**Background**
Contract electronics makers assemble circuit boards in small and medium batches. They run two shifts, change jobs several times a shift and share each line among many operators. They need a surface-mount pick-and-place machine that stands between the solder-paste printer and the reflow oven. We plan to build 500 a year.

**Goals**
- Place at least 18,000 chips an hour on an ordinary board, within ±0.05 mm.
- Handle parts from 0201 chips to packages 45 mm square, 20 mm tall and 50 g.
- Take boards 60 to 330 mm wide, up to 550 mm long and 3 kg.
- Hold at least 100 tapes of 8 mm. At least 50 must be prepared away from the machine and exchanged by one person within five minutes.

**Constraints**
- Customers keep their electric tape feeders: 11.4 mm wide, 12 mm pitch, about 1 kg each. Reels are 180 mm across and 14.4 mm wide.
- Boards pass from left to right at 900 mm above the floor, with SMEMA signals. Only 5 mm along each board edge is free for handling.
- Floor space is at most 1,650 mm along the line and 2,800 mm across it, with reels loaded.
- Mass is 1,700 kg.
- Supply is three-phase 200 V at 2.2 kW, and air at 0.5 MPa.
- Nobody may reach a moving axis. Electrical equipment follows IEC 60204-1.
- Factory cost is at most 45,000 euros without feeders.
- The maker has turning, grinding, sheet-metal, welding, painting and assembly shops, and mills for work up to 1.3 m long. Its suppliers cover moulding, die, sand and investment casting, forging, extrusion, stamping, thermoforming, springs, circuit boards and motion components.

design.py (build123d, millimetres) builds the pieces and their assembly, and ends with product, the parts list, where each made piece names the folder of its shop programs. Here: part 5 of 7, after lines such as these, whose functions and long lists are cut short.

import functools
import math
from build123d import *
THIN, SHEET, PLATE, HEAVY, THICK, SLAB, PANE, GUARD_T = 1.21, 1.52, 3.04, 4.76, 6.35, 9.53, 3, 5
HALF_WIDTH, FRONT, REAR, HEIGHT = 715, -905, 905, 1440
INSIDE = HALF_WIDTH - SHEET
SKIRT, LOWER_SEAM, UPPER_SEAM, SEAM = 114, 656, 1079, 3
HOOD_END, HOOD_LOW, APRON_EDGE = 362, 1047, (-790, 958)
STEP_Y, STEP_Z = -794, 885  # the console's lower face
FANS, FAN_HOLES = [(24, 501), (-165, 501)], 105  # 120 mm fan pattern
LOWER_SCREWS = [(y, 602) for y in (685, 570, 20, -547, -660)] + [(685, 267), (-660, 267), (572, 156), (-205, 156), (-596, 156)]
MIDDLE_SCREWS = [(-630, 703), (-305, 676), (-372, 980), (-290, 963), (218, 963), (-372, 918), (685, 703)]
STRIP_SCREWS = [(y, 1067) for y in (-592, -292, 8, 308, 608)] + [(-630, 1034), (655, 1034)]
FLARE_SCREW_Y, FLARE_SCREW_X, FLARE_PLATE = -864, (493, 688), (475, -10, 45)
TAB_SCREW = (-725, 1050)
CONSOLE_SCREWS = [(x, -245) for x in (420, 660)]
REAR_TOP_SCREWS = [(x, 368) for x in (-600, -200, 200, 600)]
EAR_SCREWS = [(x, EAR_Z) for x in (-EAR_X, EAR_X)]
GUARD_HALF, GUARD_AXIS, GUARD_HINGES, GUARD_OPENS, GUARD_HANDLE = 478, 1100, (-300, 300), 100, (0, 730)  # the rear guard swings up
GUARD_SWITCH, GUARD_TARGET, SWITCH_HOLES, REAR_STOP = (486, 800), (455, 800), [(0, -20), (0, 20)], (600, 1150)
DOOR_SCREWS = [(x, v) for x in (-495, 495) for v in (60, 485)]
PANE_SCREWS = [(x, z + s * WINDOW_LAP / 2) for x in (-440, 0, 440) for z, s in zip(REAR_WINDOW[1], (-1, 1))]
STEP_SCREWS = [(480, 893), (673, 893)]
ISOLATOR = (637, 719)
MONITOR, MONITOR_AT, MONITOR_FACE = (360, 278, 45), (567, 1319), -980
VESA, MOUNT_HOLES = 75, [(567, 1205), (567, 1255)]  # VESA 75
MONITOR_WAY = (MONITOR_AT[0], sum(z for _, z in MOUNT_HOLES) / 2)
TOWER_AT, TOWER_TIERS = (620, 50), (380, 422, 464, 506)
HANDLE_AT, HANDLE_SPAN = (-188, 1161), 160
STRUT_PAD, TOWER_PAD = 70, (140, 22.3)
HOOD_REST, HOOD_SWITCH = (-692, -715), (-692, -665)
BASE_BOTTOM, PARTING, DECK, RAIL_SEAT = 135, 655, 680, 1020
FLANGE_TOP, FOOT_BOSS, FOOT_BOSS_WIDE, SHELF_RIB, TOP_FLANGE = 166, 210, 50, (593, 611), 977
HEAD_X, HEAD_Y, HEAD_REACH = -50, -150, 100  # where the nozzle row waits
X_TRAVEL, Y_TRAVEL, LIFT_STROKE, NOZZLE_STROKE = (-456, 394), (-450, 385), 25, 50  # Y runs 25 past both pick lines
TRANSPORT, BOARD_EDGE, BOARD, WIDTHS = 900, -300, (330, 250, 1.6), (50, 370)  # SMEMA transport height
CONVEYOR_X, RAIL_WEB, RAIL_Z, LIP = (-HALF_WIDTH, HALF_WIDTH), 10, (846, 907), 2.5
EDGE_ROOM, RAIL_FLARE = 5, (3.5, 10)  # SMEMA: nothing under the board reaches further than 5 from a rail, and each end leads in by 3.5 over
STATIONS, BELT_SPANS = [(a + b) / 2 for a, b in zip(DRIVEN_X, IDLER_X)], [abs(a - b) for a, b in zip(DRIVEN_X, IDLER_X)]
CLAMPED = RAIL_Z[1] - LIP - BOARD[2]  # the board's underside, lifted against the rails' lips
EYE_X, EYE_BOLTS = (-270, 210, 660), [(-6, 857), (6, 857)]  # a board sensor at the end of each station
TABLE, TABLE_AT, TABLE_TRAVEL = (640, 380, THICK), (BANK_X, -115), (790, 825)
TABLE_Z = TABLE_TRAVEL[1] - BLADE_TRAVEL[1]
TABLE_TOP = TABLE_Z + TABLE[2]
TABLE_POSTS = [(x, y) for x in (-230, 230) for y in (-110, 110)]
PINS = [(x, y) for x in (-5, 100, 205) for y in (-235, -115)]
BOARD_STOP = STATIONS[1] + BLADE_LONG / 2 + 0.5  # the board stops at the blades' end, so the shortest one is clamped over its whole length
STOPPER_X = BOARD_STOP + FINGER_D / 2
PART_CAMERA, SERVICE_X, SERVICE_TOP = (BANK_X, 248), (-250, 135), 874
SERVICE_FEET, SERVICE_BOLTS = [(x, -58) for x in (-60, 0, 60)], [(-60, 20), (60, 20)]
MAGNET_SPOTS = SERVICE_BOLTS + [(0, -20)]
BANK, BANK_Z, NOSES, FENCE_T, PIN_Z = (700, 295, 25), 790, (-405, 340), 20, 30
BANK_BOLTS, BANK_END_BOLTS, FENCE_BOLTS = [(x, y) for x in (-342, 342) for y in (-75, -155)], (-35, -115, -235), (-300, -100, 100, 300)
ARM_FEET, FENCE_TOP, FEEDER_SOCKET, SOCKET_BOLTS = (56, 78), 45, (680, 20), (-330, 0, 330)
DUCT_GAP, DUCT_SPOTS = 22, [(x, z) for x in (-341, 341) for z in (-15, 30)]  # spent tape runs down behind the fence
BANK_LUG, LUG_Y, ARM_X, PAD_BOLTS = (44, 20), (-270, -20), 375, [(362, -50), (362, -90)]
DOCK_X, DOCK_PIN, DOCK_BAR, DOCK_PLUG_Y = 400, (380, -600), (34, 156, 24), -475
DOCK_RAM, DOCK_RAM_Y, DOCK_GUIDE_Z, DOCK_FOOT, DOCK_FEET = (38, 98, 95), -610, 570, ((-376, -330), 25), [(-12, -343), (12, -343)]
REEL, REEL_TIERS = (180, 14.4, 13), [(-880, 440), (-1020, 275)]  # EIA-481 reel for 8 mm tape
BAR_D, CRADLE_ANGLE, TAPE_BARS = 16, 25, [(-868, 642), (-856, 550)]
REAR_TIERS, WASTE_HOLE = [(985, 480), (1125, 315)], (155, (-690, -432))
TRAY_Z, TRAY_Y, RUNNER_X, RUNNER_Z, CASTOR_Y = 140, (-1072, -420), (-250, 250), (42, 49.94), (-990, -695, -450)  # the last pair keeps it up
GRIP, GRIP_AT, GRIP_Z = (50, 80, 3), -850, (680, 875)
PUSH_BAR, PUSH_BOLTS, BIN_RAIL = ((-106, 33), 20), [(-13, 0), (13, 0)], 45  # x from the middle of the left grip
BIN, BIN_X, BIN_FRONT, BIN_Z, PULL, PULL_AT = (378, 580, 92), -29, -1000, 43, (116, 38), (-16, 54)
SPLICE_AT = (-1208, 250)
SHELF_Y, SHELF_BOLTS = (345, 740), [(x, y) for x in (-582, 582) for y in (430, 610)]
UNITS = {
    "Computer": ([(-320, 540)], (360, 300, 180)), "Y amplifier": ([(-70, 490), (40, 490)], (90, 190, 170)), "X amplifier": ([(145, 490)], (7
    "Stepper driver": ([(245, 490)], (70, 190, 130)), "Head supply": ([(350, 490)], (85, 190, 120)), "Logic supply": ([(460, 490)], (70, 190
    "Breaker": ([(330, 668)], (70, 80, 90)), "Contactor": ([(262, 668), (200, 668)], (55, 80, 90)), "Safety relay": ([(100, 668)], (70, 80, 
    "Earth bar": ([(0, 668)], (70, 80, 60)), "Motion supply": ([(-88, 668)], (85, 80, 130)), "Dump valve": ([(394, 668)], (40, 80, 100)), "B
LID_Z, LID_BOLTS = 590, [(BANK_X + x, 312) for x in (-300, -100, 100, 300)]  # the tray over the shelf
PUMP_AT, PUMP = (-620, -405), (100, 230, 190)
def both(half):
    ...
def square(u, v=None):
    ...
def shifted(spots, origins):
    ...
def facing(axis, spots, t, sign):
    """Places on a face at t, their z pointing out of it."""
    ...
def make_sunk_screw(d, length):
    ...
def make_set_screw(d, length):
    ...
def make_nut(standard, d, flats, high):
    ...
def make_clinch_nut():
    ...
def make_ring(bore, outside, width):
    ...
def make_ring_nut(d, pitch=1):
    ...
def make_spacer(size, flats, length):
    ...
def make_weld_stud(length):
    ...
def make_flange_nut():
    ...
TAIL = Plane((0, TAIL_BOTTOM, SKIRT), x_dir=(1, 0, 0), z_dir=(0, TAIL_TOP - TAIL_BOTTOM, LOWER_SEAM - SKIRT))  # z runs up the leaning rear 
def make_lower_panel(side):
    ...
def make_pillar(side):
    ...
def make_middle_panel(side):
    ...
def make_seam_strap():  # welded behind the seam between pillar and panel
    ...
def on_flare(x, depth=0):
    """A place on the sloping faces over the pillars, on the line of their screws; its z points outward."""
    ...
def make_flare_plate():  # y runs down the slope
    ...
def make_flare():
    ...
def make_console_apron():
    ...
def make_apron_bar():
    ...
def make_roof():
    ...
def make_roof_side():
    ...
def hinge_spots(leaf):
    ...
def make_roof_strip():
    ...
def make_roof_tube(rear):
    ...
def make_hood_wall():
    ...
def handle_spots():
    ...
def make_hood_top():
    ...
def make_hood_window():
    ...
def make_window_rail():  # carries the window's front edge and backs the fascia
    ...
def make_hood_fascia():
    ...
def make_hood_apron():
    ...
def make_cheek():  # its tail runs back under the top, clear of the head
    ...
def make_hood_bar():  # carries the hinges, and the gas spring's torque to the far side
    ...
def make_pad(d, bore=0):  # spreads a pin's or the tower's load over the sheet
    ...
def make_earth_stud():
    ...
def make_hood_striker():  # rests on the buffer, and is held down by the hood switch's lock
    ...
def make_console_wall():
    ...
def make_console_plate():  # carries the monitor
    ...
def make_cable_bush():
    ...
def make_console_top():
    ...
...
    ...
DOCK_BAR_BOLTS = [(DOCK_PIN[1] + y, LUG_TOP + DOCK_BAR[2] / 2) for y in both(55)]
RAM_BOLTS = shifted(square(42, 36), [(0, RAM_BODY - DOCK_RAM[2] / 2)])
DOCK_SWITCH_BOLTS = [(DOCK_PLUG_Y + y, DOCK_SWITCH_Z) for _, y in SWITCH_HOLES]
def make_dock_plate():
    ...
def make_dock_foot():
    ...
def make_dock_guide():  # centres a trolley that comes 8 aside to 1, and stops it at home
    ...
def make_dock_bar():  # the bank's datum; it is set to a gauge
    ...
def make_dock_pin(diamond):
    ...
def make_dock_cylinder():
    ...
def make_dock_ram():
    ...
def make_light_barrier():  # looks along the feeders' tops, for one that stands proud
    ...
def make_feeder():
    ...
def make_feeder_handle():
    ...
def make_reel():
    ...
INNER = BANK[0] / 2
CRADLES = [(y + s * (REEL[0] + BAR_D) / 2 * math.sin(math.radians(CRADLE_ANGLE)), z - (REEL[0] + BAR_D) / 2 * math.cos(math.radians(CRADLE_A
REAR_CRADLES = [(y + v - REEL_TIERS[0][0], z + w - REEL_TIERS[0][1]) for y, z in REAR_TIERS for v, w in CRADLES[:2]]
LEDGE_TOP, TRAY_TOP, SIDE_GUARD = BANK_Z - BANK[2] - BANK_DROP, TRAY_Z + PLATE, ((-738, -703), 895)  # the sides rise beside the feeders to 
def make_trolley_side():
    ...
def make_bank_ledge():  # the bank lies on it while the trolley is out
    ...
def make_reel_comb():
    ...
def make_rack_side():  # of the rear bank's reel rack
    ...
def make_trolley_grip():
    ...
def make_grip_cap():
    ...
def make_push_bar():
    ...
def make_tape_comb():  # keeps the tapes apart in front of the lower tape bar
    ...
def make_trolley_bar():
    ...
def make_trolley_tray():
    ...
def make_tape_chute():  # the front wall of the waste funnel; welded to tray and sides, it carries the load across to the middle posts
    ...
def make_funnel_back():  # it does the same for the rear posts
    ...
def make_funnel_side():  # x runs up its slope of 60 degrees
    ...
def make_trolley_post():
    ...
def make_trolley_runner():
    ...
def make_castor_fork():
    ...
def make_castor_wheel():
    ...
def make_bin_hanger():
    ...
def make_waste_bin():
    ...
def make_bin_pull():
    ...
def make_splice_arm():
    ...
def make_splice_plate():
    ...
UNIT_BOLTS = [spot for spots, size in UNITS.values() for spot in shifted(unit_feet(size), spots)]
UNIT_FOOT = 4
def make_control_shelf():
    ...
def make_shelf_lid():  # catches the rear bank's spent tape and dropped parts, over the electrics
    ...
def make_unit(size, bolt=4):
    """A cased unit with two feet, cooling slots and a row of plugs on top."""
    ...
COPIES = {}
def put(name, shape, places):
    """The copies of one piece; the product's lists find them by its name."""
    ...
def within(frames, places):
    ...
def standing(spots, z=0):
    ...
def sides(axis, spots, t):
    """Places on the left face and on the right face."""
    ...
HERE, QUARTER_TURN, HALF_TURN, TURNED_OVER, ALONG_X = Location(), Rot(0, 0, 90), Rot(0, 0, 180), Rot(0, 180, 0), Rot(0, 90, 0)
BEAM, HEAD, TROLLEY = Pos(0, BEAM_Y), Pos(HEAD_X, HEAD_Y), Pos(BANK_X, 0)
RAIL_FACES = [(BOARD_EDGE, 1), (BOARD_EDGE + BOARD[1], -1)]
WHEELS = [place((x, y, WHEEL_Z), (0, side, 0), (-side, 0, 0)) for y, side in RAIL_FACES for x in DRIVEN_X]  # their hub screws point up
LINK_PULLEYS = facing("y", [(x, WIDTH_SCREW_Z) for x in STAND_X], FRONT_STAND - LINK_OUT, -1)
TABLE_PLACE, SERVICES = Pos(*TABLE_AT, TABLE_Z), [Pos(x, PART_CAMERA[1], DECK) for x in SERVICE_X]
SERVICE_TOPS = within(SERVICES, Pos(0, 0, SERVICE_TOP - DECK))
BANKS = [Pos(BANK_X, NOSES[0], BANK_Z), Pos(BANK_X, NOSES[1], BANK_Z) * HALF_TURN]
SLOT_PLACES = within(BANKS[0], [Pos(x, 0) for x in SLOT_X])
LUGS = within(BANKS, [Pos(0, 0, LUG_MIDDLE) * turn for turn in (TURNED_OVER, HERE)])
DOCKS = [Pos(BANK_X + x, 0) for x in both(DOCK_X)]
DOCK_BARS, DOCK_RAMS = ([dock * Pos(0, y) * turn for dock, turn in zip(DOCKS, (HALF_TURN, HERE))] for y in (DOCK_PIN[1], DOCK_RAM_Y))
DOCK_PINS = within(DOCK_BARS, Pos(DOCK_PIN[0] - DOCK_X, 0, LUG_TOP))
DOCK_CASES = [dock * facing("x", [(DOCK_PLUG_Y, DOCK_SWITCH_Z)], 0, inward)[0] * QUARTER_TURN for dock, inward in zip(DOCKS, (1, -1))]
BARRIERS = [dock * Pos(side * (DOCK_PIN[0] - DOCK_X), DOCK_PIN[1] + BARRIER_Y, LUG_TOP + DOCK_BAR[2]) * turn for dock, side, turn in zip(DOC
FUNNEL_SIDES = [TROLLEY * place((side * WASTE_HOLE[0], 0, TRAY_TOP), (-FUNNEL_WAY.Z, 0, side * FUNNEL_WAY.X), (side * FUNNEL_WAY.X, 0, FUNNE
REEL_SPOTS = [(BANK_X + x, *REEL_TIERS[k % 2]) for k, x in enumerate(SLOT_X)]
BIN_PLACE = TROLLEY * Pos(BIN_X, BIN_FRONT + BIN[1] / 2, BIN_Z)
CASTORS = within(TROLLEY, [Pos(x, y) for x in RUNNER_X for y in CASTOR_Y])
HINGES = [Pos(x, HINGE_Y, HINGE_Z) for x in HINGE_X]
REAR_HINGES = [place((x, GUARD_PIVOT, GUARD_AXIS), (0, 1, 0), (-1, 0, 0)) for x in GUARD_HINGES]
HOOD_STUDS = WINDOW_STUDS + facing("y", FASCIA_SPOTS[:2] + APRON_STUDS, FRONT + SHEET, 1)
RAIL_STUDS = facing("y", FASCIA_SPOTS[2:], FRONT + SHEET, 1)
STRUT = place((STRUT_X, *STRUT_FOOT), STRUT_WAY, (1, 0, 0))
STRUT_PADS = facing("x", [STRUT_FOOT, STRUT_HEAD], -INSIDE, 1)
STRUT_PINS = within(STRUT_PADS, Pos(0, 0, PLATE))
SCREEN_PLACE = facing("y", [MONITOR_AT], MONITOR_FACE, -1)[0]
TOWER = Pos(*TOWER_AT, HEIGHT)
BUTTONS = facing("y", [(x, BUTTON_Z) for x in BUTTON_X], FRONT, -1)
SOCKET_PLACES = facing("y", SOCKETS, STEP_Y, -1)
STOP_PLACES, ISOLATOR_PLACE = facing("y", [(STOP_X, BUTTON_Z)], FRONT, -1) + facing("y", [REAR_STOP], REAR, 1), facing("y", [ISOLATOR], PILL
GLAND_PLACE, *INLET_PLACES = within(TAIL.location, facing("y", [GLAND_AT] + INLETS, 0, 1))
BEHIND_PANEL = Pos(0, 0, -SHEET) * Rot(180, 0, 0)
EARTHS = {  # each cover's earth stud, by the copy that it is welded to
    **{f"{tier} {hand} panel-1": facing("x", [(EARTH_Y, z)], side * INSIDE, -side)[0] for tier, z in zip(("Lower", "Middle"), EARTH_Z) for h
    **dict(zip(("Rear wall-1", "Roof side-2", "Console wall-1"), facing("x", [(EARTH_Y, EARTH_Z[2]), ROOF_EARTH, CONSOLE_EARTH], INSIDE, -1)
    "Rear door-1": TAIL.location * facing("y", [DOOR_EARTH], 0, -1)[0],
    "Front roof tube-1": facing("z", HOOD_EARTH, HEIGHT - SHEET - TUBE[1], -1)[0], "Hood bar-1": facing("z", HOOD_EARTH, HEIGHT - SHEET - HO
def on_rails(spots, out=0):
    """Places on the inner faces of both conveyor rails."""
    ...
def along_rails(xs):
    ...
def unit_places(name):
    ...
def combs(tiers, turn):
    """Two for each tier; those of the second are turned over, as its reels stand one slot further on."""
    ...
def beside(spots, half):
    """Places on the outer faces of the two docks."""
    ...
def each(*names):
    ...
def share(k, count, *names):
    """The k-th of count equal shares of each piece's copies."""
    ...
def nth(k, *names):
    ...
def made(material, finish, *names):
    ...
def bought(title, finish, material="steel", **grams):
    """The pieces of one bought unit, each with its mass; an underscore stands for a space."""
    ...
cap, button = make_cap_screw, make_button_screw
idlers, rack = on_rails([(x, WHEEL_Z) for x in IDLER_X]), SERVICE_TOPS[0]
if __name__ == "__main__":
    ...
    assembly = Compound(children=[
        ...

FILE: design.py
        *put("Link pulley screw", make_set_screw(4, 6), within(LINK_PULLEYS, facing("y", [(0, LINK_SCREW)], 10 - SHAFT_FLAT, 1))),  # Link pulley screw
        *put("Link belt", make_link_belt(), HERE),  # Link belt
        *put("Front rail", make_conveyor_rail(1), Pos(0, RAIL_FACES[0][0])),  # Front rail
        *put("Rear rail", make_conveyor_rail(-1), Pos(0, RAIL_FACES[1][0])),  # Rear rail
        *put("Conveyor rail screw", cap(5, 20), on_rails(CONVEYOR_BOLTS)),  # Conveyor rail screw
        *put("Belt ledge", make_belt_ledge(), along_rails(STATIONS)),  # Belt ledge
        *put("Ledge spacer", make_ring(3.2, SPACER_D, LEDGE_GAP), on_rails(LEDGE_SCREWS)),  # Ledge spacer
        *put("Ledge screw", make_sunk_screw(3, 12), on_rails(LEDGE_SCREWS, EDGE_ROOM)),  # Ledge screw
        *put("Clamp blade", make_clamp_blade(), along_rails(STATIONS[1:2])),  # Clamp blade
        *put("Board sensor", make_board_sensor(), [Pos(x, BOARD_EDGE) for x in EYE_X]),  # Board sensor
        *put("Board sensor screw", cap(3, 30), facing("y", EYE_SCREWS, BOARD_EDGE + 24, 1)),  # Board sensor screw
        *put("Belt motor", make_small_motor(28, 45, 5, tuple(square(11.5)), 2.5, 22), within(WHEELS, Pos(0, 0, -RAIL_WEB))),  # Belt motor
        *put("Belt rotor", make_motor_shaft(5, RAIL_WEB + EDGE_ROOM, 45, 12), within(WHEELS, Pos(0, 0, -RAIL_WEB))),  # Belt rotor
        *put("Belt motor screw", make_sunk_screw(2.5, 14), on_rails(BELT_MOTOR_SCREWS)),  # Belt motor screw
        *put("Belt wheel", make_belt_wheel(), WHEELS),  # Belt wheel
        *put("Hub screw", make_set_screw(3, 4), within(WHEELS, facing("y", [(0, HUB_SCREW)], 6.5 - SHAFT_FLAT, 1))),  # Hub screw
        *put("Idler wheel", make_idler_wheel(), idlers),  # Idler wheel
        *put("Idler clip", make_e_clip(), within(idlers, Pos(0, 0, AXLE_GROOVE[0] + 0.05))),  # Idler clip
        *put("Edge belt", make_edge_belt(BELT_SPANS[0]), along_rails(STATIONS[:2])),  # Edge belt
        *put("Exit belt", make_edge_belt(BELT_SPANS[2]), along_rails(STATIONS[2:])),  # Exit belt
        *put("Stopper cylinder", make_stopper_cylinder(), Pos(STOPPER_X, BOARD_EDGE)),  # Stopper cylinder
        *put("Stopper rod", make_stopper_rod(), Pos(STOPPER_X, BOARD_EDGE)),  # Stopper rod
        *put("Stopper screw", cap(3, 35), facing("y", STOPPER_SCREWS, BOARD_EDGE + STOPPER_BACK, -1)),  # Stopper screw
        *put("Work board", make_work_board(), Pos(BOARD_STOP, BOARD_EDGE, CLAMPED)),  # Work board
        *put("Table bush", make_flanged_bush(), standing(shifted(TABLE_POSTS, [TABLE_AT]), DECK)),  # Table bush
        *put("Table motor", make_jack_motor(), Pos(*TABLE_AT, DECK)),  # Table motor
        *put("Table lead screw", make_jack_screw(), Pos(*TABLE_AT, DECK)),  # Table lead screw
        *put("Table nut", make_lead_nut(True), TABLE_PLACE * Rot(180, 0, 0)),  # Table nut
        *put("Table drive screw", cap(5, 16), standing(BUSH_BOLTS + JACK_BOLTS, DECK + 6)),  # Table drive screw
        *put("Support table", make_support_table(), TABLE_PLACE),  # Support table
        *put("Table post", make_table_post(), standing(shifted(TABLE_POSTS, [TABLE_AT]))),  # Table post
        *put("Table post screw", cap(6, 16), within(TABLE_PLACE, standing(TABLE_POSTS, TABLE[2]))),  # Table post screw
        *put("Table nut screw", cap(4, 12), within(TABLE_PLACE, standing(NUT_HOLES, TABLE[2]))),  # Table nut screw
        *put("Support pin", make_support_pin(), standing(PINS, TABLE_TOP)),  # Support pin
        *put("Part camera", make_part_camera(), Pos(*PART_CAMERA, DECK)),  # Part camera
        *put("Part camera screw", cap(5, 16), standing(CAMERA_FEET, DECK + 8)),  # Part camera screw
        *put("Service stand", make_service_stand(), SERVICES),  # Service stand
        *put("Service stand screw", cap(5, 12), standing(DECK_SERVICE_BOLTS, DECK + PLATE)),  # Service stand screw
        *put("Rack bar", make_rack_bar(), rack),  # Rack bar
        *put("Nozzle rack", make_nozzle_rack(), rack * Pos(0, 0, RACK[2])),  # Nozzle rack
        *put("Rack screw", cap(3, 20), within(rack, standing(SERVICE_BOLTS, RACK[2] - 4))),  # Rack screw
        *put("Shutter stud", make_shutter_stud(), within(rack, standing(SHUTTER_STUDS, RACK[2]))),  # Shutter stud
        *put("Shutter cylinder", make_shutter_cylinder(), rack),  # Shutter cylinder
        *put("Shutter slide", make_shutter_slide(), rack),  # Shutter slide
        *put("Shutter cylinder screw", cap(3, 22), within(rack, facing("x", SLIDE_BOLTS, SLIDE_X + 8, 1))),  # Shutter cylinder screw
        *put("Shutter screw", cap(3, 5), within(rack, standing(SHUTTER_BOLTS, RACK[2] + SHEET))),  # Shutter screw
        *put("Reject box", make_reject_box(), SERVICE_TOPS[1] * Pos(0, 0, MAGNET_HIGH)),  # Reject box
        *put("Pot magnet", make_pot_magnet(), within(SERVICE_TOPS[1], standing(MAGNET_SPOTS))),  # Pot magnet

        *put("Bank arm", make_bank_arm(), [Pos(x, y, BANK_Z) * HALF_TURN for x, y in ARMS]),  # Bank arm
        *put("Bank arm screw", cap(8, 25), standing(DECK_ARM_BOLTS, DECK + 16)),  # Bank arm screw
        *put("Bank", make_bank(), BANKS),  # Bank
        *put("Bank screw", cap(6, 35), within(BANKS[1], standing([(side * x, y) for side in (-1, 1) for x, y in ARM_BOLTS], LUG_TOP - BANK_Z))),  # Bank screw
        *put("Bank lug", make_bank_lug(), LUGS),  # Bank lug
        *put("Bank lug screw", cap(6, 50), within(BANKS, sides("x", BANK_END_SCREWS, BANK[0] / 2 + BANK_LUG[0] - 7))),  # Bank lug screw
        *put("Lug bush", make_ring(BUSH[0], BUSH[1] + 0.02, BUSH[2]), within(DOCK_PINS, Pos(0, 0, -BUSH[2]))),  # Lug bush
        *put("Bank post", make_bank_post(), within(BANKS[0], standing(BANK_BOLTS, -BANK[2]))),  # Bank post
        *put("Bank post screw", cap(6, 30), within(BANKS[0], standing(BANK_BOLTS, -7))),  # Bank post screw
        *put("Dock plug", make_dock_plug(), plug := BANKS[0] * Pos(0, 0, LUG_TOP - BANK_Z)),  # Dock plug
        *put("Dock plug screw", make_sunk_screw(3, 10), within(plug, standing(PAD_BOLTS, 3))),  # Dock plug screw
        *put("Fence", make_fence(), BANKS),  # Fence
        *put("Fence screw", cap(6, 30), within(BANKS, facing("y", FENCE_SCREWS, FENCE_T, 1))),  # Fence screw
        *put("Feeder socket", make_feeder_socket(), BANKS),  # Feeder socket
        *put("Feeder socket screw", cap(4, 20), within(BANKS, standing(SOCKET_SCREWS, FENCE_TOP + FEEDER_SOCKET[1] - 6))),  # Feeder socket screw
        *put("Duct spacer", make_spacer(4, 7, DUCT_GAP), within(BANKS, facing("y", DUCT_SPOTS, FENCE_T, 1))),  # Duct spacer
        *put("Tape duct", make_tape_duct(), BANKS),  # Tape duct
        *put("Duct screw", button(4, 8), within(BANKS, facing("y", DUCT_SPOTS, FENCE_T + DUCT_GAP + SHEET, 1))),  # Duct screw
        *put("Dock plate", make_dock_plate(), within(TROLLEY, [Pos(x, 0) for x in both(DOCK_X + SLAB / 2)])),  # Dock plate
        *put("Dock foot", make_dock_foot(), within(TROLLEY, [Pos(x, 0) for x in both(DOCK_FOOT_X)])),  # Dock foot
        *put("Dock foot screw", cap(8, 35), standing(DECK_DOCK_BOLTS, DECK + DOCK_FOOT[1])),  # Dock foot screw
        *put("Dock guide", make_dock_guide(), [dock * Pos(0, 0, DOCK_GUIDE_Z) * turn for dock, turn in zip(DOCKS, (TURNED_OVER, HERE))]),  # Dock guide
        *put("Dock bar", make_dock_bar(), DOCK_BARS),  # Dock bar
        *put("Dock bar screw", cap(6, 20), beside(DOCK_BAR_BOLTS, DOCK_X + SLAB)),  # Dock bar screw
        *put("Round pin", make_dock_pin(False), DOCK_PINS[0]),  # Round pin
        *put("Diamond pin", make_dock_pin(True), DOCK_PINS[1]),  # Diamond pin
        *put("Dock cylinder", make_dock_cylinder(), DOCK_RAMS),  # Dock cylinder
        *put("Dock ram", make_dock_ram(), DOCK_RAMS),  # Dock ram
        *put("Dock cylinder screw", cap(6, 40), within(DOCK_RAMS, facing("x", RAM_BOLTS, 7 - DOCK_RAM[0], -1))),  # Dock cylinder screw
        *put("Bank switch", make_switch_case(), DOCK_CASES[0]),  # Bank switch
        *put("Dock socket", make_switch_case(48), DOCK_CASES[1]),  # Dock socket
        *put("Dock case screw", cap(4, 16), beside(DOCK_SWITCH_BOLTS, DOCK_X + SLAB)),  # Dock case screw
        *put("Light barrier", make_light_barrier(), BARRIERS),  # Light barrier
        *put("Trolley side", make_trolley_side(), within(TROLLEY, [Pos(x, 0) for x in both(INNER + THICK / 2)])),  # Trolley side
        *put("Bank ledge", make_bank_ledge(), [TROLLEY * Pos(0, 0, LEDGE_TOP - THICK / 2) * turn for turn in (TURNED_OVER, HERE)]),  # Bank ledge
        *put("Trolley grip", make_trolley_grip(), within(TROLLEY, [Pos(x, GRIP_AT) for x in both(INNER + THICK + GRIP[0] / 2)])),  # Trolley grip
        *put("Grip cap", make_grip_cap(), grip_top := TROLLEY * Pos(-INNER - THICK - GRIP[0] / 2, GRIP_AT, GRIP_Z[1])),  # Grip cap
        *put("Push bar", make_push_bar(), grip_top * Pos(0, 0, THICK)),  # Push bar
        *put("Push bar screw", cap(5, 20), within(grip_top, standing(PUSH_BOLTS, THICK + PUSH_BAR[1] - 6))),  # Push bar screw
        *put("Tape comb", make_tape_comb(), TROLLEY * Pos(0, TAPE_BARS[1][0] - BAR_D / 2, TAPE_BARS[1][1])),  # Tape comb
        *put("Trolley bar", make_trolley_bar(), within(TROLLEY, [Pos(0, y, z) for y, z in CRADLES + TAPE_BARS])),  # Trolley bar
        *put("Trolley tray", make_trolley_tray(), TROLLEY),  # Trolley tray
        *put("Tape chute", make_tape_chute(), TROLLEY),  # Tape chute
        *put("Funnel back", make_funnel_back(), TROLLEY),  # Funnel back
        *put("Funnel side", make_funnel_side(), FUNNEL_SIDES),  # Funnel side
        *put("Reel comb", make_reel_comb(), combs(REEL_TIERS, HERE)),  # Reel comb
        *put("Trolley post", make_trolley_post(), CASTORS),  # Trolley post
        *put("Trolley runner", make_trolley_runner(), within(TROLLEY, [Pos(x, 0) for x in RUNNER_X])),  # Trolley runner
        *put("Castor fork", make_castor_fork(), CASTORS),  # Castor fork
        *put("Castor wheel", make_castor_wheel(), CASTORS),  # Castor wheel
        *put("Bin hanger", make_bin_hanger(), TROLLEY * Pos(BIN_X, 0)),  # Bin hanger
        *put("Waste bin", make_waste_bin(), BIN_PLACE),  # Waste bin
        *put("Bin pull", make_bin_pull(), within(BIN_PLACE, facing("y", [PULL_AT], -BIN[1] / 2, -1))),  # Bin pull
        *put("Splice arm", make_splice_arm(), splice := TROLLEY * Pos(-INNER - THICK, 0)),  # Splice arm
        *put("Splice plate", make_splice_plate(), splice),  # Splice plate
        *put("Splice screw", button(5, 16), within(splice, facing("x", [SPLICE_AT], -THICK, -1))),  # Splice screw
        *put("Splice nut", make_nut("ISO7040", 5, 8, 6.2), within(splice, facing("x", [SPLICE_AT], PLATE, 1))),  # Splice nut
        *put("Feeder", make_feeder(), SLOT_PLACES),  # Feeder
        *put("Feeder handle", make_feeder_handle(), SLOT_PLACES),  # Feeder handle
        *put("Reel", make_reel(), [Pos(*spot) for spot in REEL_SPOTS]),  # Reel

        *put("Control shelf", make_control_shelf(), HERE),  # Control shelf
        *put("Shelf screw", cap(8, 16), facing("z", SHELF_BOLTS, BASE_BOTTOM - HEAVY, -1)),  # Shelf screw
        *put("Computer", make_unit(UNITS["Computer"][1]), unit_places("Computer")),  # Computer
        *put("Y amplifier", make_unit(UNITS["Y amplifier"][1]), unit_places("Y amplifier")),  # Y amplifier
        *put("X amplifier", make_unit(UNITS["X amplifier"][1]), unit_places("X amplifier")),  # X amplifier
        *put("Stepper driver", make_unit(UNITS["Stepper driver"][1]), unit_places("Stepper driver")),  # Stepper driver
        *put("Head supply", make_unit(UNITS["Head supply"][1]), unit_places("Head supply")),  # Head supply
        *put("Logic supply", make_unit(UNITS["Logic supply"][1]), unit_places("Logic supply")),  # Logic supply
        *put("Breaker", make_unit(UNITS["Breaker"][1]), unit_places("Breaker")),  # Breaker
        *put("Contactor", make_unit(UNITS["Contactor"][1]), unit_places("Contactor")),  # Contactor
        *put("Safety relay", make_unit(UNITS["Safety relay"][1]), unit_places("Safety relay")),  # Safety relay
        *put("Air regulator", make_unit(UNITS["Air regulator"][1]), unit_places("Air regulator")),  # Air regulator
        *put("Earth bar", make_unit(UNITS["Earth bar"][1]), unit_places("Earth bar")),  # Earth bar
        *put("Motion supply", make_unit(UNITS["Motion supply"][1]), unit_places("Motion supply")),  # Motion supply
        *put("Dump valve", make_unit(UNITS["Dump valve"][1]), unit_places("Dump valve")),  # Dump valve
        *put("Blow-off regulator", make_unit(UNITS["Blow-off regulator"][1]), unit_places("Blow-off regulator")),  # Blow-off regulator
        *put("Unit screw", cap(4, 10), standing(UNIT_BOLTS, BASE_BOTTOM + UNIT_FOOT)),  # Unit screw

        *put("Shelf lid", make_shelf_lid(), HERE),  # Shelf lid
        *put("Lid screw", cap(5, 12), standing(LID_BOLTS, DECK + PLATE)),  # Lid screw
        *put("Vacuum pump", make_unit(PUMP, 5), Pos(*PUMP_AT, FLANGE_TOP)),  # Vacuum pump
        *put("Pump screw", cap(5, 16), standing(PUMP_BOLTS, FLANGE_TOP + UNIT_FOOT)),  # Pump screw

        *put("Lower left panel", make_lower_panel(-1), HERE),  # Lower left panel
        *put("Lower right panel", make_lower_panel(1), HERE),  # Lower right panel
        *put("Middle left panel", make_middle_panel(-1), HERE),  # Middle left panel
        *put("Middle right panel", make_middle_panel(1), HERE),  # Middle right panel
        *put("Left pillar", make_pillar(-1), HERE),  # Left pillar
        *put("Right pillar", make_pillar(1), HERE),  # Right pillar
        *put("Seam strap", make_seam_strap(), [Pos(x, 0) for x in both(INSIDE - SHEET / 2)]),  # Seam strap
        *put("Flare plate", make_flare_plate(), [on_flare(0, SHEET + THICK / 2) * turn for turn in (HALF_TURN, Rot(180, 0, 0))]),  # Flare plate
        *put("Flare screw", button(5, 8), [on_flare(side * x) for side in (-1, 1) for x in FLARE_SCREW_X]),  # Flare screw
        *put("Lower panel screw", button(5, 10), sides("x", LOWER_SCREWS, HALF_WIDTH)),  # Lower panel screw
        *put("Middle panel screw", button(5, 10), sides("x", MIDDLE_SCREWS, HALF_WIDTH)),  # Middle panel screw
        *put("Strip screw", button(5, 8), sides("x", STRIP_SCREWS, HALF_WIDTH) + facing("x", [TAB_SCREW], HALF_WIDTH, 1)),  # Strip screw
        *put("Flare", make_flare(), HERE),  # Flare
        *put("Apron bar", make_apron_bar(), HERE),  # Apron bar
        *put("Console apron", make_console_apron(), HERE),  # Console apron
        *put("Apron screw", button(5, 12), facing("y", STEP_SCREWS, STEP_Y, -1)),  # Apron screw
        *put("Fan", make_fan(), facing("x", FANS, -INSIDE, -1)),  # Fan
        *put("Fan guard", make_fan_guard(), facing("x", FANS, -HALF_WIDTH, -1)),  # Fan guard
        *put("Fan screw", button(4, 14), facing("x", shifted(square(FAN_HOLES / 2), FANS), -HALF_WIDTH - 5, -1)),  # Fan screw
        *put("Roof", make_roof(), HERE),  # Roof
        *put("Roof side", make_roof_side(), [Pos(x, 0) for x in both(HALF_WIDTH - SHEET / 2)]),  # Roof side
        *put("Roof strip", make_roof_strip(), [Pos(x, 0) for x in both(INSIDE - THICK / 2)]),  # Roof strip
        *put("Front roof tube", make_roof_tube(False), HERE),  # Front roof tube
        *put("Rear roof tube", make_roof_tube(True), HERE),  # Rear roof tube
        *put("Console wall", make_console_wall(), HERE),  # Console wall
        *put("Console top", make_console_top(), HERE),  # Console top
        *put("Console tab", make_console_tab(), HERE),  # Console tab
        *put("Console plate", make_console_plate(), HERE),  # Console plate
        *put("Cheek", make_cheek(), [Pos(HOOD_END - PLATE, 0), Pos(HOOD_END + SEAM, 0)]),  # Cheek
        *put("Rear wall", make_rear_wall(), HERE),  # Rear wall
        *put("Rear top", make_rear_top(), HERE),  # Rear top
        *put("Rear strip", make_rear_strip(), HERE),  # Rear strip
        *put("Rear window", make_rear_window(), HERE),  # Rear window
        *put("Pane screw", button(4, 10), facing("y", PANE_SCREWS, REAR, 1)),  # Pane screw
        *put("Pane nut", make_flange_nut(), facing("y", PANE_SCREWS, REAR - SHEET - PANE, -1)),  # Pane nut
        *put("Top screw", button(5, 8), standing(CONSOLE_SCREWS + REAR_TOP_SCREWS, HEIGHT)),  # Top screw
        *put("Rear guard", make_rear_guard(), HERE),  # Rear guard
        *put("Hinge pad", make_hinge_pad(), [Pos(x, 0) for x in GUARD_HINGES]),  # Hinge pad
        *put("Wall leaf", make_hinge_leaf(1), REAR_HINGES),  # Wall leaf
        *put("Guard leaf", make_hinge_leaf(-1, GUARD_OPENS), REAR_HINGES),  # Guard leaf
        *put("Wall leaf screw", button(5, 10), facing("y", guard_spots(1), REAR + GUARD_T + 3, 1)),  # Wall leaf screw
        *put("Guard leaf screw", button(5, 16), facing("y", guard_spots(-1), REAR + GUARD_T + 3, 1)),  # Guard leaf screw
        *put("Guard leaf nut", make_nut("ISO7040", 5, 8, 6.2), facing("y", guard_spots(-1), REAR, -1)),  # Guard leaf nut
        *put("Guard handle", make_handle(), facing("y", [GUARD_HANDLE], REAR + GUARD_T, 1)),  # Guard handle
        *put("Guard handle screw", button(5, 12), facing("y", GUARD_HANDLE_SPOTS, REAR, -1)),  # Guard handle screw
        *put("Guard switch", make_switch_case(), facing("y", [GUARD_SWITCH], REAR - SHEET, -1)),  # Guard switch
        *put("Guard target", make_switch_case(), facing("y", [GUARD_TARGET], REAR, -1)),  # Guard target
        *put("Guard switch screw", button(4, 10), facing("y", shifted(SWITCH_HOLES, [GUARD_SWITCH]), REAR, 1) + facing("y", shifted(SWITCH_HOLES, [GUARD_TARGET]), REAR + GUARD_T, 1)),  # Guard switch screw
        *put("Rear door", make_rear_door(), TAIL.location),  # Rear door
        *put("Rack side", make_rack_side(), within(TROLLEY, [Pos(x, 0) for x in both(INNER + PLATE / 2)])),  # Rack side
        *put("Rack rod", make_trolley_bar(), within(TROLLEY, [Pos(0, y, z) for y, z in REAR_CRADLES])),  # Rack rod
        *put("Rack comb", make_reel_comb(), combs(REAR_TIERS, HALF_TURN)),  # Rack comb
        *put("Rear screw", button(5, 8), within(TAIL.location, facing("y", DOOR_SCREWS, PLATE, 1)) + facing("y", EAR_SCREWS, REAR, 1)),  # Rear screw
        *put("Clinch nut", make_clinch_nut(), within(TAIL.location, facing("y", DOOR_SCREWS, -SHEET, -1))),  # Clinch nut
        *put("Hood wall", make_hood_wall(), HERE),  # Hood wall
        *put("Hood top", make_hood_top(), HERE),  # Hood top
        *put("Hood bar", make_hood_bar(), HERE),  # Hood bar
        *put("Hood window", make_hood_window(), HERE),  # Hood window
        *put("Hood fascia", make_hood_fascia(), HERE),  # Hood fascia
        *put("Hood apron", make_hood_apron(), HERE),  # Hood apron
        *put("Window rail", make_window_rail(), HERE),  # Window rail
        *put("Hood stud", make_weld_stud(8), HOOD_STUDS),  # Hood stud
        *put("Rail stud", make_weld_stud(12), RAIL_STUDS),  # Rail stud
        *put("Hood nut", make_flange_nut(), within(HOOD_STUDS, Pos(0, 0, PANE)) + within(RAIL_STUDS, Pos(0, 0, PANE + PLATE))),  # Hood nut
        *put("Hood striker", make_hood_striker(), HERE),  # Hood striker
        *put("Hood handle", make_handle(), facing("y", [HANDLE_AT], FRONT, -1)),  # Hood handle
        *put("Handle screw", button(5, 10), facing("y", handle_spots(), FRONT + SHEET, 1)),  # Handle screw
        *put("Roof leaf", make_hinge_leaf(1), HINGES),  # Roof leaf
        *put("Hood leaf", make_hinge_leaf(-1), HINGES),  # Hood leaf
        *put("Hinge screw", button(5, 10), standing(hinge_spots(1) + hinge_spots(-1), HEIGHT + 3)),  # Hinge screw
        *put("Strut pad", make_pad(STRUT_PAD), STRUT_PADS),  # Strut pad
        *put("Strut pin", make_strut_pin(), STRUT_PINS),  # Strut pin
        *put("Strut clip", make_e_clip(), within(STRUT_PINS, Pos(0, 0, CLIP_Z + 0.05))),  # Strut clip
        *put("Gas spring tube", make_strut_tube(), STRUT),  # Gas spring tube
        *put("Gas spring rod", make_strut_rod(), STRUT),  # Gas spring rod
        *put("Hood switch", make_hood_switch(), Pos(*HOOD_SWITCH, RAIL_SEAT)),  # Hood switch
        *put("Hood switch screw", cap(4, 20), standing(SWITCH_BOLTS, RAIL_SEAT + 12)),  # Hood switch screw
        *put("Earth stud", make_earth_stud(), list(EARTHS.values())),  # Earth stud

        *put("Monitor", make_monitor(), SCREEN_PLACE),  # Monitor
        *put("Screen", make_screen(), SCREEN_PLACE),  # Screen
        *put("Monitor mount", make_monitor_mount(), facing("y", [MONITOR_AT], FRONT, -1)),  # Monitor mount
        *put("Monitor screw", button(4, 10), within(SCREEN_PLACE, facing("z", square(VESA / 2), -MONITOR[2] - 3, -1))),  # Monitor screw
        *put("Mount screw", button(5, 16), facing("y", MOUNT_HOLES, FRONT + SHEET + THICK, 1)),  # Mount screw
        *put("Cable bush", make_cable_bush(), facing("y", [MONITOR_WAY], FRONT + SHEET + THICK, 1)),  # Cable bush
        *put("Start button", make_panel_fitting(19, 5, 16, 30), BUTTONS[::2]),  # Start button
        *put("Halt button", make_panel_fitting(19, 5, 16, 30), BUTTONS[1]),  # Halt button
        *put("Front socket", make_panel_fitting(24, 5, 16, 20), SOCKET_PLACES),  # Front socket
        *put("Small ring nut", make_ring_nut(16), within(BUTTONS + SOCKET_PLACES, BEHIND_PANEL)),  # Small ring nut
        *put("Stop switch", make_panel_fitting(58, 4, 22, 45), STOP_PLACES),  # Stop switch
        *put("Stop mushroom", make_stop_mushroom(), STOP_PLACES),  # Stop mushroom
        *put("Isolator", make_isolator(), ISOLATOR_PLACE),  # Isolator
        *put("Contact block", make_contact_block(), ISOLATOR_PLACE * BEHIND_PANEL),  # Contact block
        *put("Mains gland", make_panel_fitting(27, 22, 20, 12, 12, 1.5), GLAND_PLACE),  # Mains gland
        *put("Gland nut", make_ring_nut(20, 1.5), GLAND_PLACE * BEHIND_PANEL),  # Gland nut
        *put("Air inlet", make_panel_fitting(27, 18, 22, 20, 6), INLET_PLACES[0]),  # Air inlet
        *put("Line socket", make_panel_fitting(28, 12, 22, 20), INLET_PLACES[1:]),  # Line socket
        *put("Tower pad", make_pad(*TOWER_PAD), TOWER * BEHIND_PANEL),  # Tower pad
        *put("Tower pole", make_tower_pole(), TOWER),  # Tower pole
        *put("Green lamp", make_tower_tier(42), TOWER * Pos(0, 0, TOWER_TIERS[0])),  # Green lamp
        *put("Amber lamp", make_tower_tier(42), TOWER * Pos(0, 0, TOWER_TIERS[1])),  # Amber lamp
        *put("Red lamp", make_tower_tier(42), TOWER * Pos(0, 0, TOWER_TIERS[2])),  # Red lamp
        *put("Tower cap", make_tower_tier(12), TOWER * Pos(0, 0, TOWER_TIERS[3])),  # Tower cap
        *put("Large ring nut", make_ring_nut(22), within([*STOP_PLACES, TOWER * Pos(0, 0, -PLATE), *INLET_PLACES], BEHIND_PANEL)),  # Large ring nut
    ])

    WHITE, GREY, PALE = "#dcdcdc paint", "#a0a1a3 paint", "#c8c9cb paint"
    BLACK, BRIGHT, ANODISED = "black plastic", "steel", "aluminium"
    AL, CRS, MILD = "aluminium 6061-T6", "steel DC01", "mild steel S235"
    nozzle_pieces = ("Spline shaft", "Shaft sleeve", "Z magnet rod", "Rotary fitting", "Nozzle holder", "Dust filter", "Nozzle", "Nozzle ring", "Chip tip")
    screw_pieces = ("Thrust bearing inner", "Tail bearing inner", "Lock nut", "Coupling")
    rail_pieces = ("Belt ledge", "Ledge spacer", "Ledge screw", "Belt motor", "Belt motor screw", "Edge belt", "Exit belt")
    support_pieces = ("Thrust bearing outer", "Bearing cap", "Bearing cap screw", "Tail block", "Tail bearing outer", "Tail block screw")
    rails, hood_pieces = each("Front rail", "Rear rail"), each("Hood wall", "Hood top", "Hood bar", "Hood window", "Hood fascia", "Hood apron", "Hood striker", "Hood handle", "Handle screw", "Hood leaf",
                                                                 "Window rail", "Hood stud", "Rail stud", "Hood nut")
    gantry_screws, all_nozzles, clamp_pieces = each("Y ball screw", "X ball screw"), each("Nozzle", "Large nozzle"), ("Chain end", "Chain end screw")
    tips, docks = each("Chip tip", "Fine tip", "Medium tip"), {"left dock": 1, "right dock": 2}
    bank_pieces = ("Bank", "Fence", "Fence screw", "Feeder socket", "Feeder socket screw", "Duct spacer", "Tape duct", "Duct screw", "Bank lug", "Bank lug screw")
    belts, blades = share(1, 2, "Edge belt", "Exit belt") + share(2, 2, "Edge belt", "Exit belt"), {"front blade": ("frame", 0), "rear blade": ("rear rail", 1)}
    x_range, y_range, table_range = [x - HEAD_X for x in X_TRAVEL], [y - HEAD_Y for y in Y_TRAVEL], [round(z - TABLE_Z, 2) for z in TABLE_TRAVEL]
    terminals, amplifiers, LOW_LIFT = ISOLATOR[0] - CONTACT_BLOCK[0] / 2, (("Y amplifier", 0), ("Y amplifier", 1), ("X amplifier", 0)), -20

    product = {
        "name": "SMT pick-and-place machine",
        "yearly": 500,
        "pieces": {
            **{name: {"bought": shape.standard} for name, (shape, _) in COPIES.items() if hasattr(shape, "standard")},
            **made("cast iron", "#2b2c2e paint", "Base"),
            **made(MILD, BRIGHT, "Deck plate", "Left bed", "Right bed"),
            **bought("epoxy machine grout, poured", "#55595e plastic", "resin", Deck_grout=5200, Left_grout=1600, Right_grout=1600),
            **made("steel C45", "blackened steel", "Foot disc", "Foot cap"),
            **made("free-cutting steel 11SMnPb30", "zinc steel", "Foot stud", "Bank post"),
            **made("stainless steel 303", "stainless steel", "Shaft sleeve", "Nozzle holder"),
            **made("stainless steel 420", "blackened steel", "Nozzle", "Large nozzle"),
            **made("spring steel", BRIGHT, "Return spring"),
            **made(AL, ANODISED, "Y mount", "X mount", "ZA mount", "Tail block", "Saddle", "Y lug", "Carriage", "X nut housing", "Lift plate", "Lift lug", "Spindle block",
                   "Head plate", "X striker", "Stand", "Slider", "Belt wheel", "Belt ledge", "Rack bar", "Bank arm", "Bank", "Fence", "Bank lug"),
            **made("steel C45", "blackened steel", "Y stop", "Dock bar"),
            **made(AL, "#1e1e20 paint", "Monitor mount", "Push bar"),
            **made("aluminium 6063-T6", ANODISED, "Beam", "Cable tray", "Chain trough"),
            **made("aluminium 6063-T6", "black anodised aluminium", "Front rail", "Rear rail"),
            **made("aluminium 5052-H32", ANODISED, "Front plate", "Head cover", "Cable bracket", "Cable anchor", "Shelf lid"),
            **made("acetal (POM)", "white plastic", "Idler wheel"),
            **made("stainless steel 304", "stainless steel", "Nozzle rack", "Clamp blade", "Tape duct"),
            **made(MILD, "zinc steel", "Bearing cap", "ZA bearing cap", "Support table", "Control shelf"),
            **made(MILD, "#2b2c2e paint", "Dock plate", "Dock foot", "Dock guide"),
            **made(CRS, "zinc steel", "Service stand", "Reject box"),
            **made("FR4", "green plastic", "Z amplifier", "T amplifier"),
            **made(CRS, WHITE, "Lower left panel", "Lower right panel", "Middle left panel", "Middle right panel", "Left pillar", "Right pillar", "Seam strap", "Flare", "Console apron", "Roof", "Roof side", "Tower pad", "Rear door", "Rack side"),
            "Rack rod": made(MILD, WHITE, "Trolley bar")["Trolley bar"],
            "Rack comb": made(CRS, WHITE, "Reel comb")["Reel comb"],
            **made(MILD, WHITE, "Apron bar", "Flare plate", "Roof strip", "Front roof tube", "Rear roof tube"),
            **made(CRS, GREY, "Hood wall", "Hood top", "Hood striker", "Cheek", "Console wall", "Console top", "Strut pad", "Rear wall", "Rear top"),
            **made(MILD, GREY, "Strut pin", "Hood bar", "Console tab", "Console plate", "Hinge pad", "Rear strip"),
            **made(CRS, "#1e1e20 paint", "Window rail"),
            **made("PC", "#4a4b4e plastic", "Hood window", "Rear window", "Rear guard"),
            **made("PC", "#141416 plastic", "Hood fascia"),
            **made("ABS", "#a0a1a3 plastic", "Hood apron"),
            **made(MILD, PALE, "Trolley side", "Trolley grip", "Grip cap", "Trolley bar", "Trolley post", "Trolley runner", "Splice arm", "Bank ledge"),
            **made(CRS, PALE, "Trolley tray", "Tape chute", "Bin hanger", "Funnel back", "Funnel side", "Reel comb", "Tape comb"),
            **made(CRS, "#a0a1a3 paint", "Splice plate"),
            **made(CRS, "#1e1e20 paint", "Waste bin"),
            **bought("self-adhesive machine pad 142 x 3", "black rubber", "rubber", Foot_pad=55),
            **bought("profile rail guide size 25, 1135 long, with two blocks", BRIGHT, Y_rail=3650, Y_block=520),
            **bought("profile rail guide size 15, 1010 long, with two blocks", BRIGHT, X_rail=1450, X_block=180),
            **bought("miniature rail guide size 12, 245 long, with two blocks", BRIGHT, ZA_rail=160, ZA_block=35),
            **bought("self-adhesive absolute magnetic scale 920, 1 um", BLACK, Y_scale=65),
            **bought("self-adhesive absolute magnetic scale 930, 1 um", BLACK, X_scale=65),
            **bought("absolute magnetic scale reader 5 V 0.5 W, side mounted", BLACK, "zinc", Y_reader=90),
            **bought("absolute magnetic scale reader 5 V 0.5 W, end mounted", BLACK, "zinc", X_reader=90),
            **bought("urethane buffer 24 x 25", "#d9a21b plastic", "urethane", Buffer=12),
            **bought("cellular urethane end buffer 50 x 40 with M8 stud, 150 J", "#d9a21b plastic", "urethane", Y_buffer=70),
            **bought("cellular urethane end buffer 40 x 25 with M6 stud, 55 J", "#d9a21b plastic", "urethane", X_buffer=30),
            **bought("ground ball screw 25 x 40 with flanged nut", BRIGHT, Y_ball_screw=3750, Y_ball_nut=900),
            **bought("ground ball screw 20 x 40 with flanged nut", BRIGHT, X_ball_screw=2400, X_ball_nut=600),
            **bought("ground ball screw 8 x 2 with flanged nut", BRIGHT, ZA_ball_screw=36, ZA_ball_nut=35),
            **bought("paired angular contact bearing 7202 DB, sealed", BRIGHT, Thrust_bearing_outer=60, Thrust_bearing_inner=32),
            **bought("paired angular contact bearing 706 DB, sealed", BRIGHT, ZA_bearing_outer=8, ZA_bearing_inner=4),
            **bought("miniature ball bearing MR117 ZZ", BRIGHT, Spindle_bearing_outer=0.6, Spindle_bearing_inner=0.3),
            **{f"{name} bearing {ring}": {"bought": f"BEARING {size}"} for name, size in (("Tail", 6002), ("Width", 608)) for ring in ("outer", "inner")},
            **bought("precision lock nut M15 x 1", "blackened steel", Lock_nut=22),
            **bought("precision lock nut M6 x 0.75", "blackened steel", ZA_lock_nut=3),
            **bought("clamp-hub disc coupling 44 x 50, bores 12 and 19, 15 N m", ANODISED, "aluminium", Coupling=160),
            **bought("clamp-hub disc coupling 19 x 24, bores 5 and 8, 1 N m", ANODISED, "aluminium", ZA_coupling=15),
            **bought("AC servo motor 200 V 1500 W, 4.8 N m, 3000 rpm, with encoder", BLACK, "aluminium", Y_motor=4350, Y_rotor=360),
            **bought("AC servo motor 200 V 750 W, 2.4 N m, 3000 rpm, with encoder", BLACK, "aluminium", X_motor=2050, X_rotor=245),
            **bought("servo motor 36 V 50 W, 0.16 N m, with encoder and holding brake", BLACK, "aluminium", ZA_motor=490, ZA_rotor=38),
            **bought("tubular linear servo motor 36 V 15 W, 5 N, hollow rod in a plain bush, with encoder", "#2a2c30 plastic", "aluminium", Z_motor=120, Z_magnet_rod=28),
            **bought("servo motor 36 V 10 W, 0.032 N m, with encoder", BLACK, "aluminium", T_motor=82, T_rotor=2.8),
            **bought("hollow ball spline 4 x 148 with bearing-seat nut", BRIGHT, Spline_shaft=10, Spline_nut=10),
            **bought("timing pulley, 32 teeth of 1 mm, D-bore 7", ANODISED, "aluminium", Spindle_pulley=0.7),
            **bought("flanged timing pulley, 16 teeth of 1 mm, D-bore 3", "brass", "brass", T_pulley=0.7),
            **bought("timing belt, 95 teeth of 1 mm, 3 wide", "black rubber", "rubber", T_belt=0.3),
            **bought("rotary vacuum fitting M3 for 3 mm tube", "nickel", "brass", Rotary_fitting=5),
            **bought("porous PE filter 5 x 3", "white plastic", "HDPE", Dust_filter=0.1),
            **{name: entry for tip, (outside, bore) in TIP_SIZES.items() for name, entry in bought(f"antistatic ceramic nozzle tip {outside} / {bore}", "#2a2c30 plastic", "ceramic", **{tip: 0.08}).items()},
            **bought("laser alignment sensor 24 V 8 W, eight nozzles", "#202124 paint", "aluminium", Laser_sensor=650),
            **bought("fiducial camera with ring light 24 V 5 W", "#202124 paint", "aluminium", Fiducial_camera=260),
            **bought("laser height sensor 24 V 1 W", BLACK, "zinc", Height_sensor=60),
            **bought("part camera, 54 mm field, with three-colour light 24 V 12 W", "#202124 paint", "aluminium", Part_camera=1300),
            **bought("island of eight vacuum and blow-off valves with pressure sensors and bus node 24 V 8 W", "#d5d5d0 plastic", "aluminium", Valve_island=210),
            **bought("hexagon spacer M4 x 50, male-female", ANODISED, "aluminium", Head_post=6),
            **bought("hexagon spacer M4 x 22, male-female", "nickel", "brass", Duct_spacer=7),
            **bought("hexagon spacer M3 x 15, male-female", "nickel", "brass", Board_spacer=3),
            **bought("hardened and ground shaft 20 h6 x 530", BRIGHT, Guide_shaft=1300),
            **bought("hardened and ground shaft 16 h6 x 110, tapped M6", BRIGHT, Table_post=170),
            **bought("shoulder screw 5 x 1.7, M4", "stainless steel", Shutter_stud=3),
            **bought("air slide table 8 x 10, spring return, with solenoid valve and end sensors 24 V 1 W", ANODISED, "aluminium", Shutter_cylinder=30, Shutter_slide=12),
            **bought("pot magnet 16 with M3 stud", "nickel", Pot_magnet=7),
            **bought("twin-rod air cylinder 32 x 30 with pilot check valves and solenoid valve 24 V 1 W", ANODISED, "aluminium", Dock_cylinder=850, Dock_ram=480),
            **bought("hardened tapered locating pin 10, shank 8", BRIGHT, Round_pin=10),
            **bought("hardened tapered diamond locating pin 10, shank 8", BRIGHT, Diamond_pin=8),
            **bought("hardened bush 10 x 15 x 20, DIN 179", BRIGHT, Lug_bush=15),
            **bought("spring contact block, eight ways, 24 V 10 A", BLACK, "PBT", Dock_socket=70),
            **bought("contact pad plate, eight ways, 24 V 10 A", BLACK, "PBT", Dock_plug=7),
            **bought("through-beam light barrier on M6 post, 24 V 0.5 W", BLACK, "aluminium", Light_barrier=40),
            **bought("fail-safe inductive safety switch 24 V, two channels", "#e3c21c plastic", "PBT", Bank_switch=55),
            **bought("coded safety switch 24 V, two channels", "#e3c21c plastic", "PBT", Guard_switch=55),
            **bought("coded target for a safety switch", "#e3c21c plastic", "PBT", Guard_target=40),
            **bought("weld stud M4 x 8, ISO 13918", "zinc steel", Hood_stud=1),
            **bought("weld stud M4 x 12, ISO 13918", "zinc steel", Rail_stud=1.3),
            **bought("lock nut M4 with captive washer 14", "zinc steel", Hood_nut=2, Pane_nut=2),
            **bought("linear ball bush 20 x 32 x 40", BRIGHT, Slider_bush=90),
            **bought("flanged linear ball bush 16 x 70", BRIGHT, Table_bush=190),
            **bought("lead screw Tr10 x 4 with flanged nut", BRIGHT, Width_screw=270, Width_nut=25),
            **bought("stepper NEMA 17 24 V 20 W with encoder, integral lead screw Tr10 x 4 and flanged nut", BRIGHT, Width_motor=340, Width_motor_screw=290, Width_motor_nut=25),
            **bought("stepper NEMA 23 24 V 40 W with encoder, integral lead screw Tr10 x 4 and flanged nut", BRIGHT, Table_motor=750, Table_lead_screw=80, Table_nut=25),
            **bought("stepper NEMA 11 24 V 6 W, 0.09 N m", BLACK, "aluminium", Belt_motor=160, Belt_rotor=7.5),
            **bought("timing pulley HTD 3M, 32 teeth, bore 8, tapped M4", ANODISED, "aluminium", Link_pulley=28),
            **bought("timing belt HTD 3M, 566 teeth, 9 wide", "black rubber", "rubber", Link_belt=40),
            **bought("endless antistatic elastic flat belt 2.5 x 1 with a fabric back, 980 long, stretched 4%", "#2f7d4a plastic", "rubber", Edge_belt=3),  # at friction 0.2 a board of 3 kg drags with 5.9 N; two motors give 9.7 N
            **bought("endless antistatic elastic flat belt 2.5 x 1 with a fabric back, 845 long, stretched 4%", "#2f7d4a plastic", "rubber", Exit_belt=3),
            **bought("plain spacer 3.2 x 6 x 1.5", "nickel", "brass", Ledge_spacer=0.25),
            **bought("reflective photoelectric sensor 24 V 0.5 W", BLACK, "PBT", Board_sensor=12),
            **bought("energy chain 63 x 14 inside, pitch 30, with strain-relief end brackets", BLACK, "PA6", Chain_end=70),
            **bought("guided air cylinder 12 x 8 with solenoid valve 24 V 1 W", ANODISED, "aluminium", Stopper_cylinder=75, Stopper_rod=25),
            **bought("board support pin with pot magnet", BRIGHT, Support_pin=50),
            **bought("swivel castor 32 with M8 stem", "#c8c9cb plastic", Castor_fork=60, Castor_wheel=15),
            **bought("snap-in recessed pull 116 x 38", "#b4b5b7 plastic", "ABS", Bin_pull=18),
            **bought("electric tape feeder 8 mm, 24 V 3 W, with clamp lever", "#202124 plastic", "aluminium", Feeder=950),
            **bought("electric tape feeder 8 mm, 24 V 3 W, with clamp lever", "#77787b plastic", "ABS", Feeder_handle=30),
            **bought("feeder contact strip, 56 stations, 24 V 10 A with bus", BLACK, "PBT", Feeder_socket=380),
            "Reel": {"bought": "reel 180 with 8 mm component tape", "finish": "#a4a5a7 plastic", "material": "PS", "grams": 130, "prop": True},
            "Work board": {"bought": "pasted circuit board 330 x 250", "finish": "#1f6b3a plastic", "material": "FR4", "grams": 250, "prop": True},
            **bought("industrial computer with motion, image and I/O boards 24 V 120 W", "#3a3c40 paint", Computer=9000),
            **bought("servo amplifier 200 V 2000 W with safe torque off and dynamic brake", "#2a2c30 plastic", "aluminium", Y_amplifier=2300),
            **bought("servo amplifier 200 V 750 W with safe torque off and dynamic brake", "#2a2c30 plastic", "aluminium", X_amplifier=1500),
            **bought("eight-axis stepper driver 24 V 120 W", "#2a2c30 plastic", "aluminium", Stepper_driver=1200),
            **bought("power supply 200 V to 36 V 360 W, fused", ANODISED, "aluminium", Head_supply=1500),
            **bought("power supply 200 V to 24 V 300 W, fused", ANODISED, "aluminium", Logic_supply=1100),
            **bought("power supply 200 V to 24 V 600 W, fused", ANODISED, "aluminium", Motion_supply=1400),
            **bought("three-pole circuit breaker 200 V 15 A", "#d5d5d0 plastic", "PA6", Breaker=550),
            **bought("earth terminal block, ten ways, bonded through its feet", "#8fbf2a plastic", "brass", Earth_bar=240),
            **bought("weld-on earthing boss with M5 stud, toothed washer, lug and nut", "nickel", Earth_stud=8),
            **bought("three-pole contactor 20 A with mirror contact, coil 24 V 3 W", "#d5d5d0 plastic", "PA6", Contactor=480),
            **bought("configurable safety relay 24 V 5 W, six two-channel inputs, delayed and direct outputs", "#e3c21c plastic", "PA6", Safety_relay=260),
            **bought("air filter regulator 0.5 MPa", "#d5d5d0 plastic", "aluminium", Air_regulator=520),
            **bought("soft-start dump valve, 24 V 2 W, vents without power", "#d5d5d0 plastic", "aluminium", Dump_valve=380),
            **bought("precision air regulator 0.03 MPa", "#d5d5d0 plastic", "aluminium", **{"Blow-off regulator": 260}),
            **bought("dry vacuum pump 200 V 150 W, 60 L/min, with thermal protector", "#202124 paint", "aluminium", Vacuum_pump=7200),
            **bought("fan 120 x 38, 24 V 6 W", BLACK, "PBT", Fan=280),
            **bought("fan guard 120", BLACK, "PP", Fan_guard=35),
            **bought("bridge handle 160", BLACK, "PA6", Hood_handle=70, Guard_handle=70),
            **bought("friction torque hinge 60, 8 N m, with stop at 50 degrees", GREY, Roof_leaf=45, Hood_leaf=60),
            **bought("friction torque hinge 60, 8 N m, with stop at 100 degrees", GREY, Wall_leaf=45, Guard_leaf=60),
            **bought("gas spring 8/18, 320 N", "black paint", Gas_spring_tube=170, Gas_spring_rod=110),
            **bought("safety switch with magnetic guard lock 24 V 5 W, two channels", "#e3c21c plastic", "PBT", Hood_switch=110),
            **bought("resistive touch monitor 15 inch 24 V 20 W, VESA 75", "#18181a plastic", "ABS", Monitor=3100),
            **bought("resistive touch monitor 15 inch 24 V 20 W, VESA 75", "#2b4278 plastic", "PET", Screen=190),
            **bought("push button 16 mm, green, 24 V 1 A", "#2f9e5b plastic", "PC", Start_button=12),
            **bought("push button 16 mm, red, 24 V 1 A", "#c8281e plastic", "PC", Halt_button=12),
            **bought("USB panel socket 16 mm with cap", BLACK, "PA6", Front_socket=12),
            **bought("emergency stop switch 22 mm, 24 V 3 A, two channels", "#e3b21c plastic", "PA6", Stop_switch=45),
            **bought("emergency stop switch 22 mm, 24 V 3 A, two channels", "#d8281e plastic", "PA6", Stop_mushroom=20),
            **bought("rotary isolator switch, three-pole, 200 V 25 A", BLACK, "PA6", Isolator=50, Contact_block=130),
            **bought("cable grommet bush for a 14 hole", BLACK, "PA6", Cable_bush=1),
            **bought("cable gland M20 x 1.5 with strain relief", BLACK, "PA6", Mains_gland=14),
            **bought("gland nut M20 x 1.5", BLACK, "PA6", Gland_nut=2),
            **bought("SMEMA panel socket 22 mm", BLACK, "PA6", Line_socket=15),
            **bought("bulkhead air coupling 22 mm", "nickel", "brass", Air_inlet=70),
            **{name: entry for finish, grams in (("#e4e4e4 plastic", dict(Tower_pole=260, Tower_cap=10)), ("#1fa37a plastic", dict(Green_lamp=35)), ("#e6d24a plastic", dict(Amber_lamp=35)), ("#d42a5b plastic", dict(Red_lamp=35)))
               for name, entry in bought("signal tower 40 mm, three LED lamps 24 V 3 W", finish, "PC", **grams).items()},
            **bought("ring nut M16 x 1", "nickel", "brass", Small_ring_nut=5),
            **bought("ring nut M22 x 1", "nickel", "brass", Large_ring_nut=8),
        },
        "bodies": {
            "frame": each("Base"),
            **{f"Y screw {k}": nth(k, "Y ball screw", "Y rotor", *screw_pieces) for k in (1, 2)},
            "beam": each("Beam", "Beam screw", "Y block", "Saddle", "Saddle screw", "Y lug", "Y lug screw", "Y ball nut", "Y nut screw", "Y reader", "Y reader screw", "Cable anchor", "Anchor screw",
                         "X rail", "X rail screw", "X scale", "X mount", "X mount screw", "X motor", "X motor screw", "Beam dowel", "X buffer", "Chain trough", "Trough screw") + share(3, 3, *support_pieces)
            + share(2, 4, *clamp_pieces) + share(3, 4, *clamp_pieces),
            "X screw": each("X ball screw", "X rotor") + nth(3, *screw_pieces),
            "carriage": each("Carriage", "Carriage screw", "X block", "X ball nut", "X nut screw", "X nut housing", "Housing screw", "X reader", "X reader screw", "Cable bracket", "Bracket screw",
                             "Fiducial camera", "Fiducial camera screw", "Height sensor", "Height sensor screw", "ZA rail", "ZA rail screw", "ZA mount", "ZA mount screw", "ZA bearing outer",
                             "ZA bearing cap", "ZA cap screw", "ZA motor", "ZA motor screw", "X striker", "Striker screw") + nth(2, "Buffer", "Buffer screw") + share(4, 4, *clamp_pieces),
            "ZA screw": each("ZA ball screw", "ZA rotor", "ZA bearing inner", "ZA lock nut", "ZA coupling"),
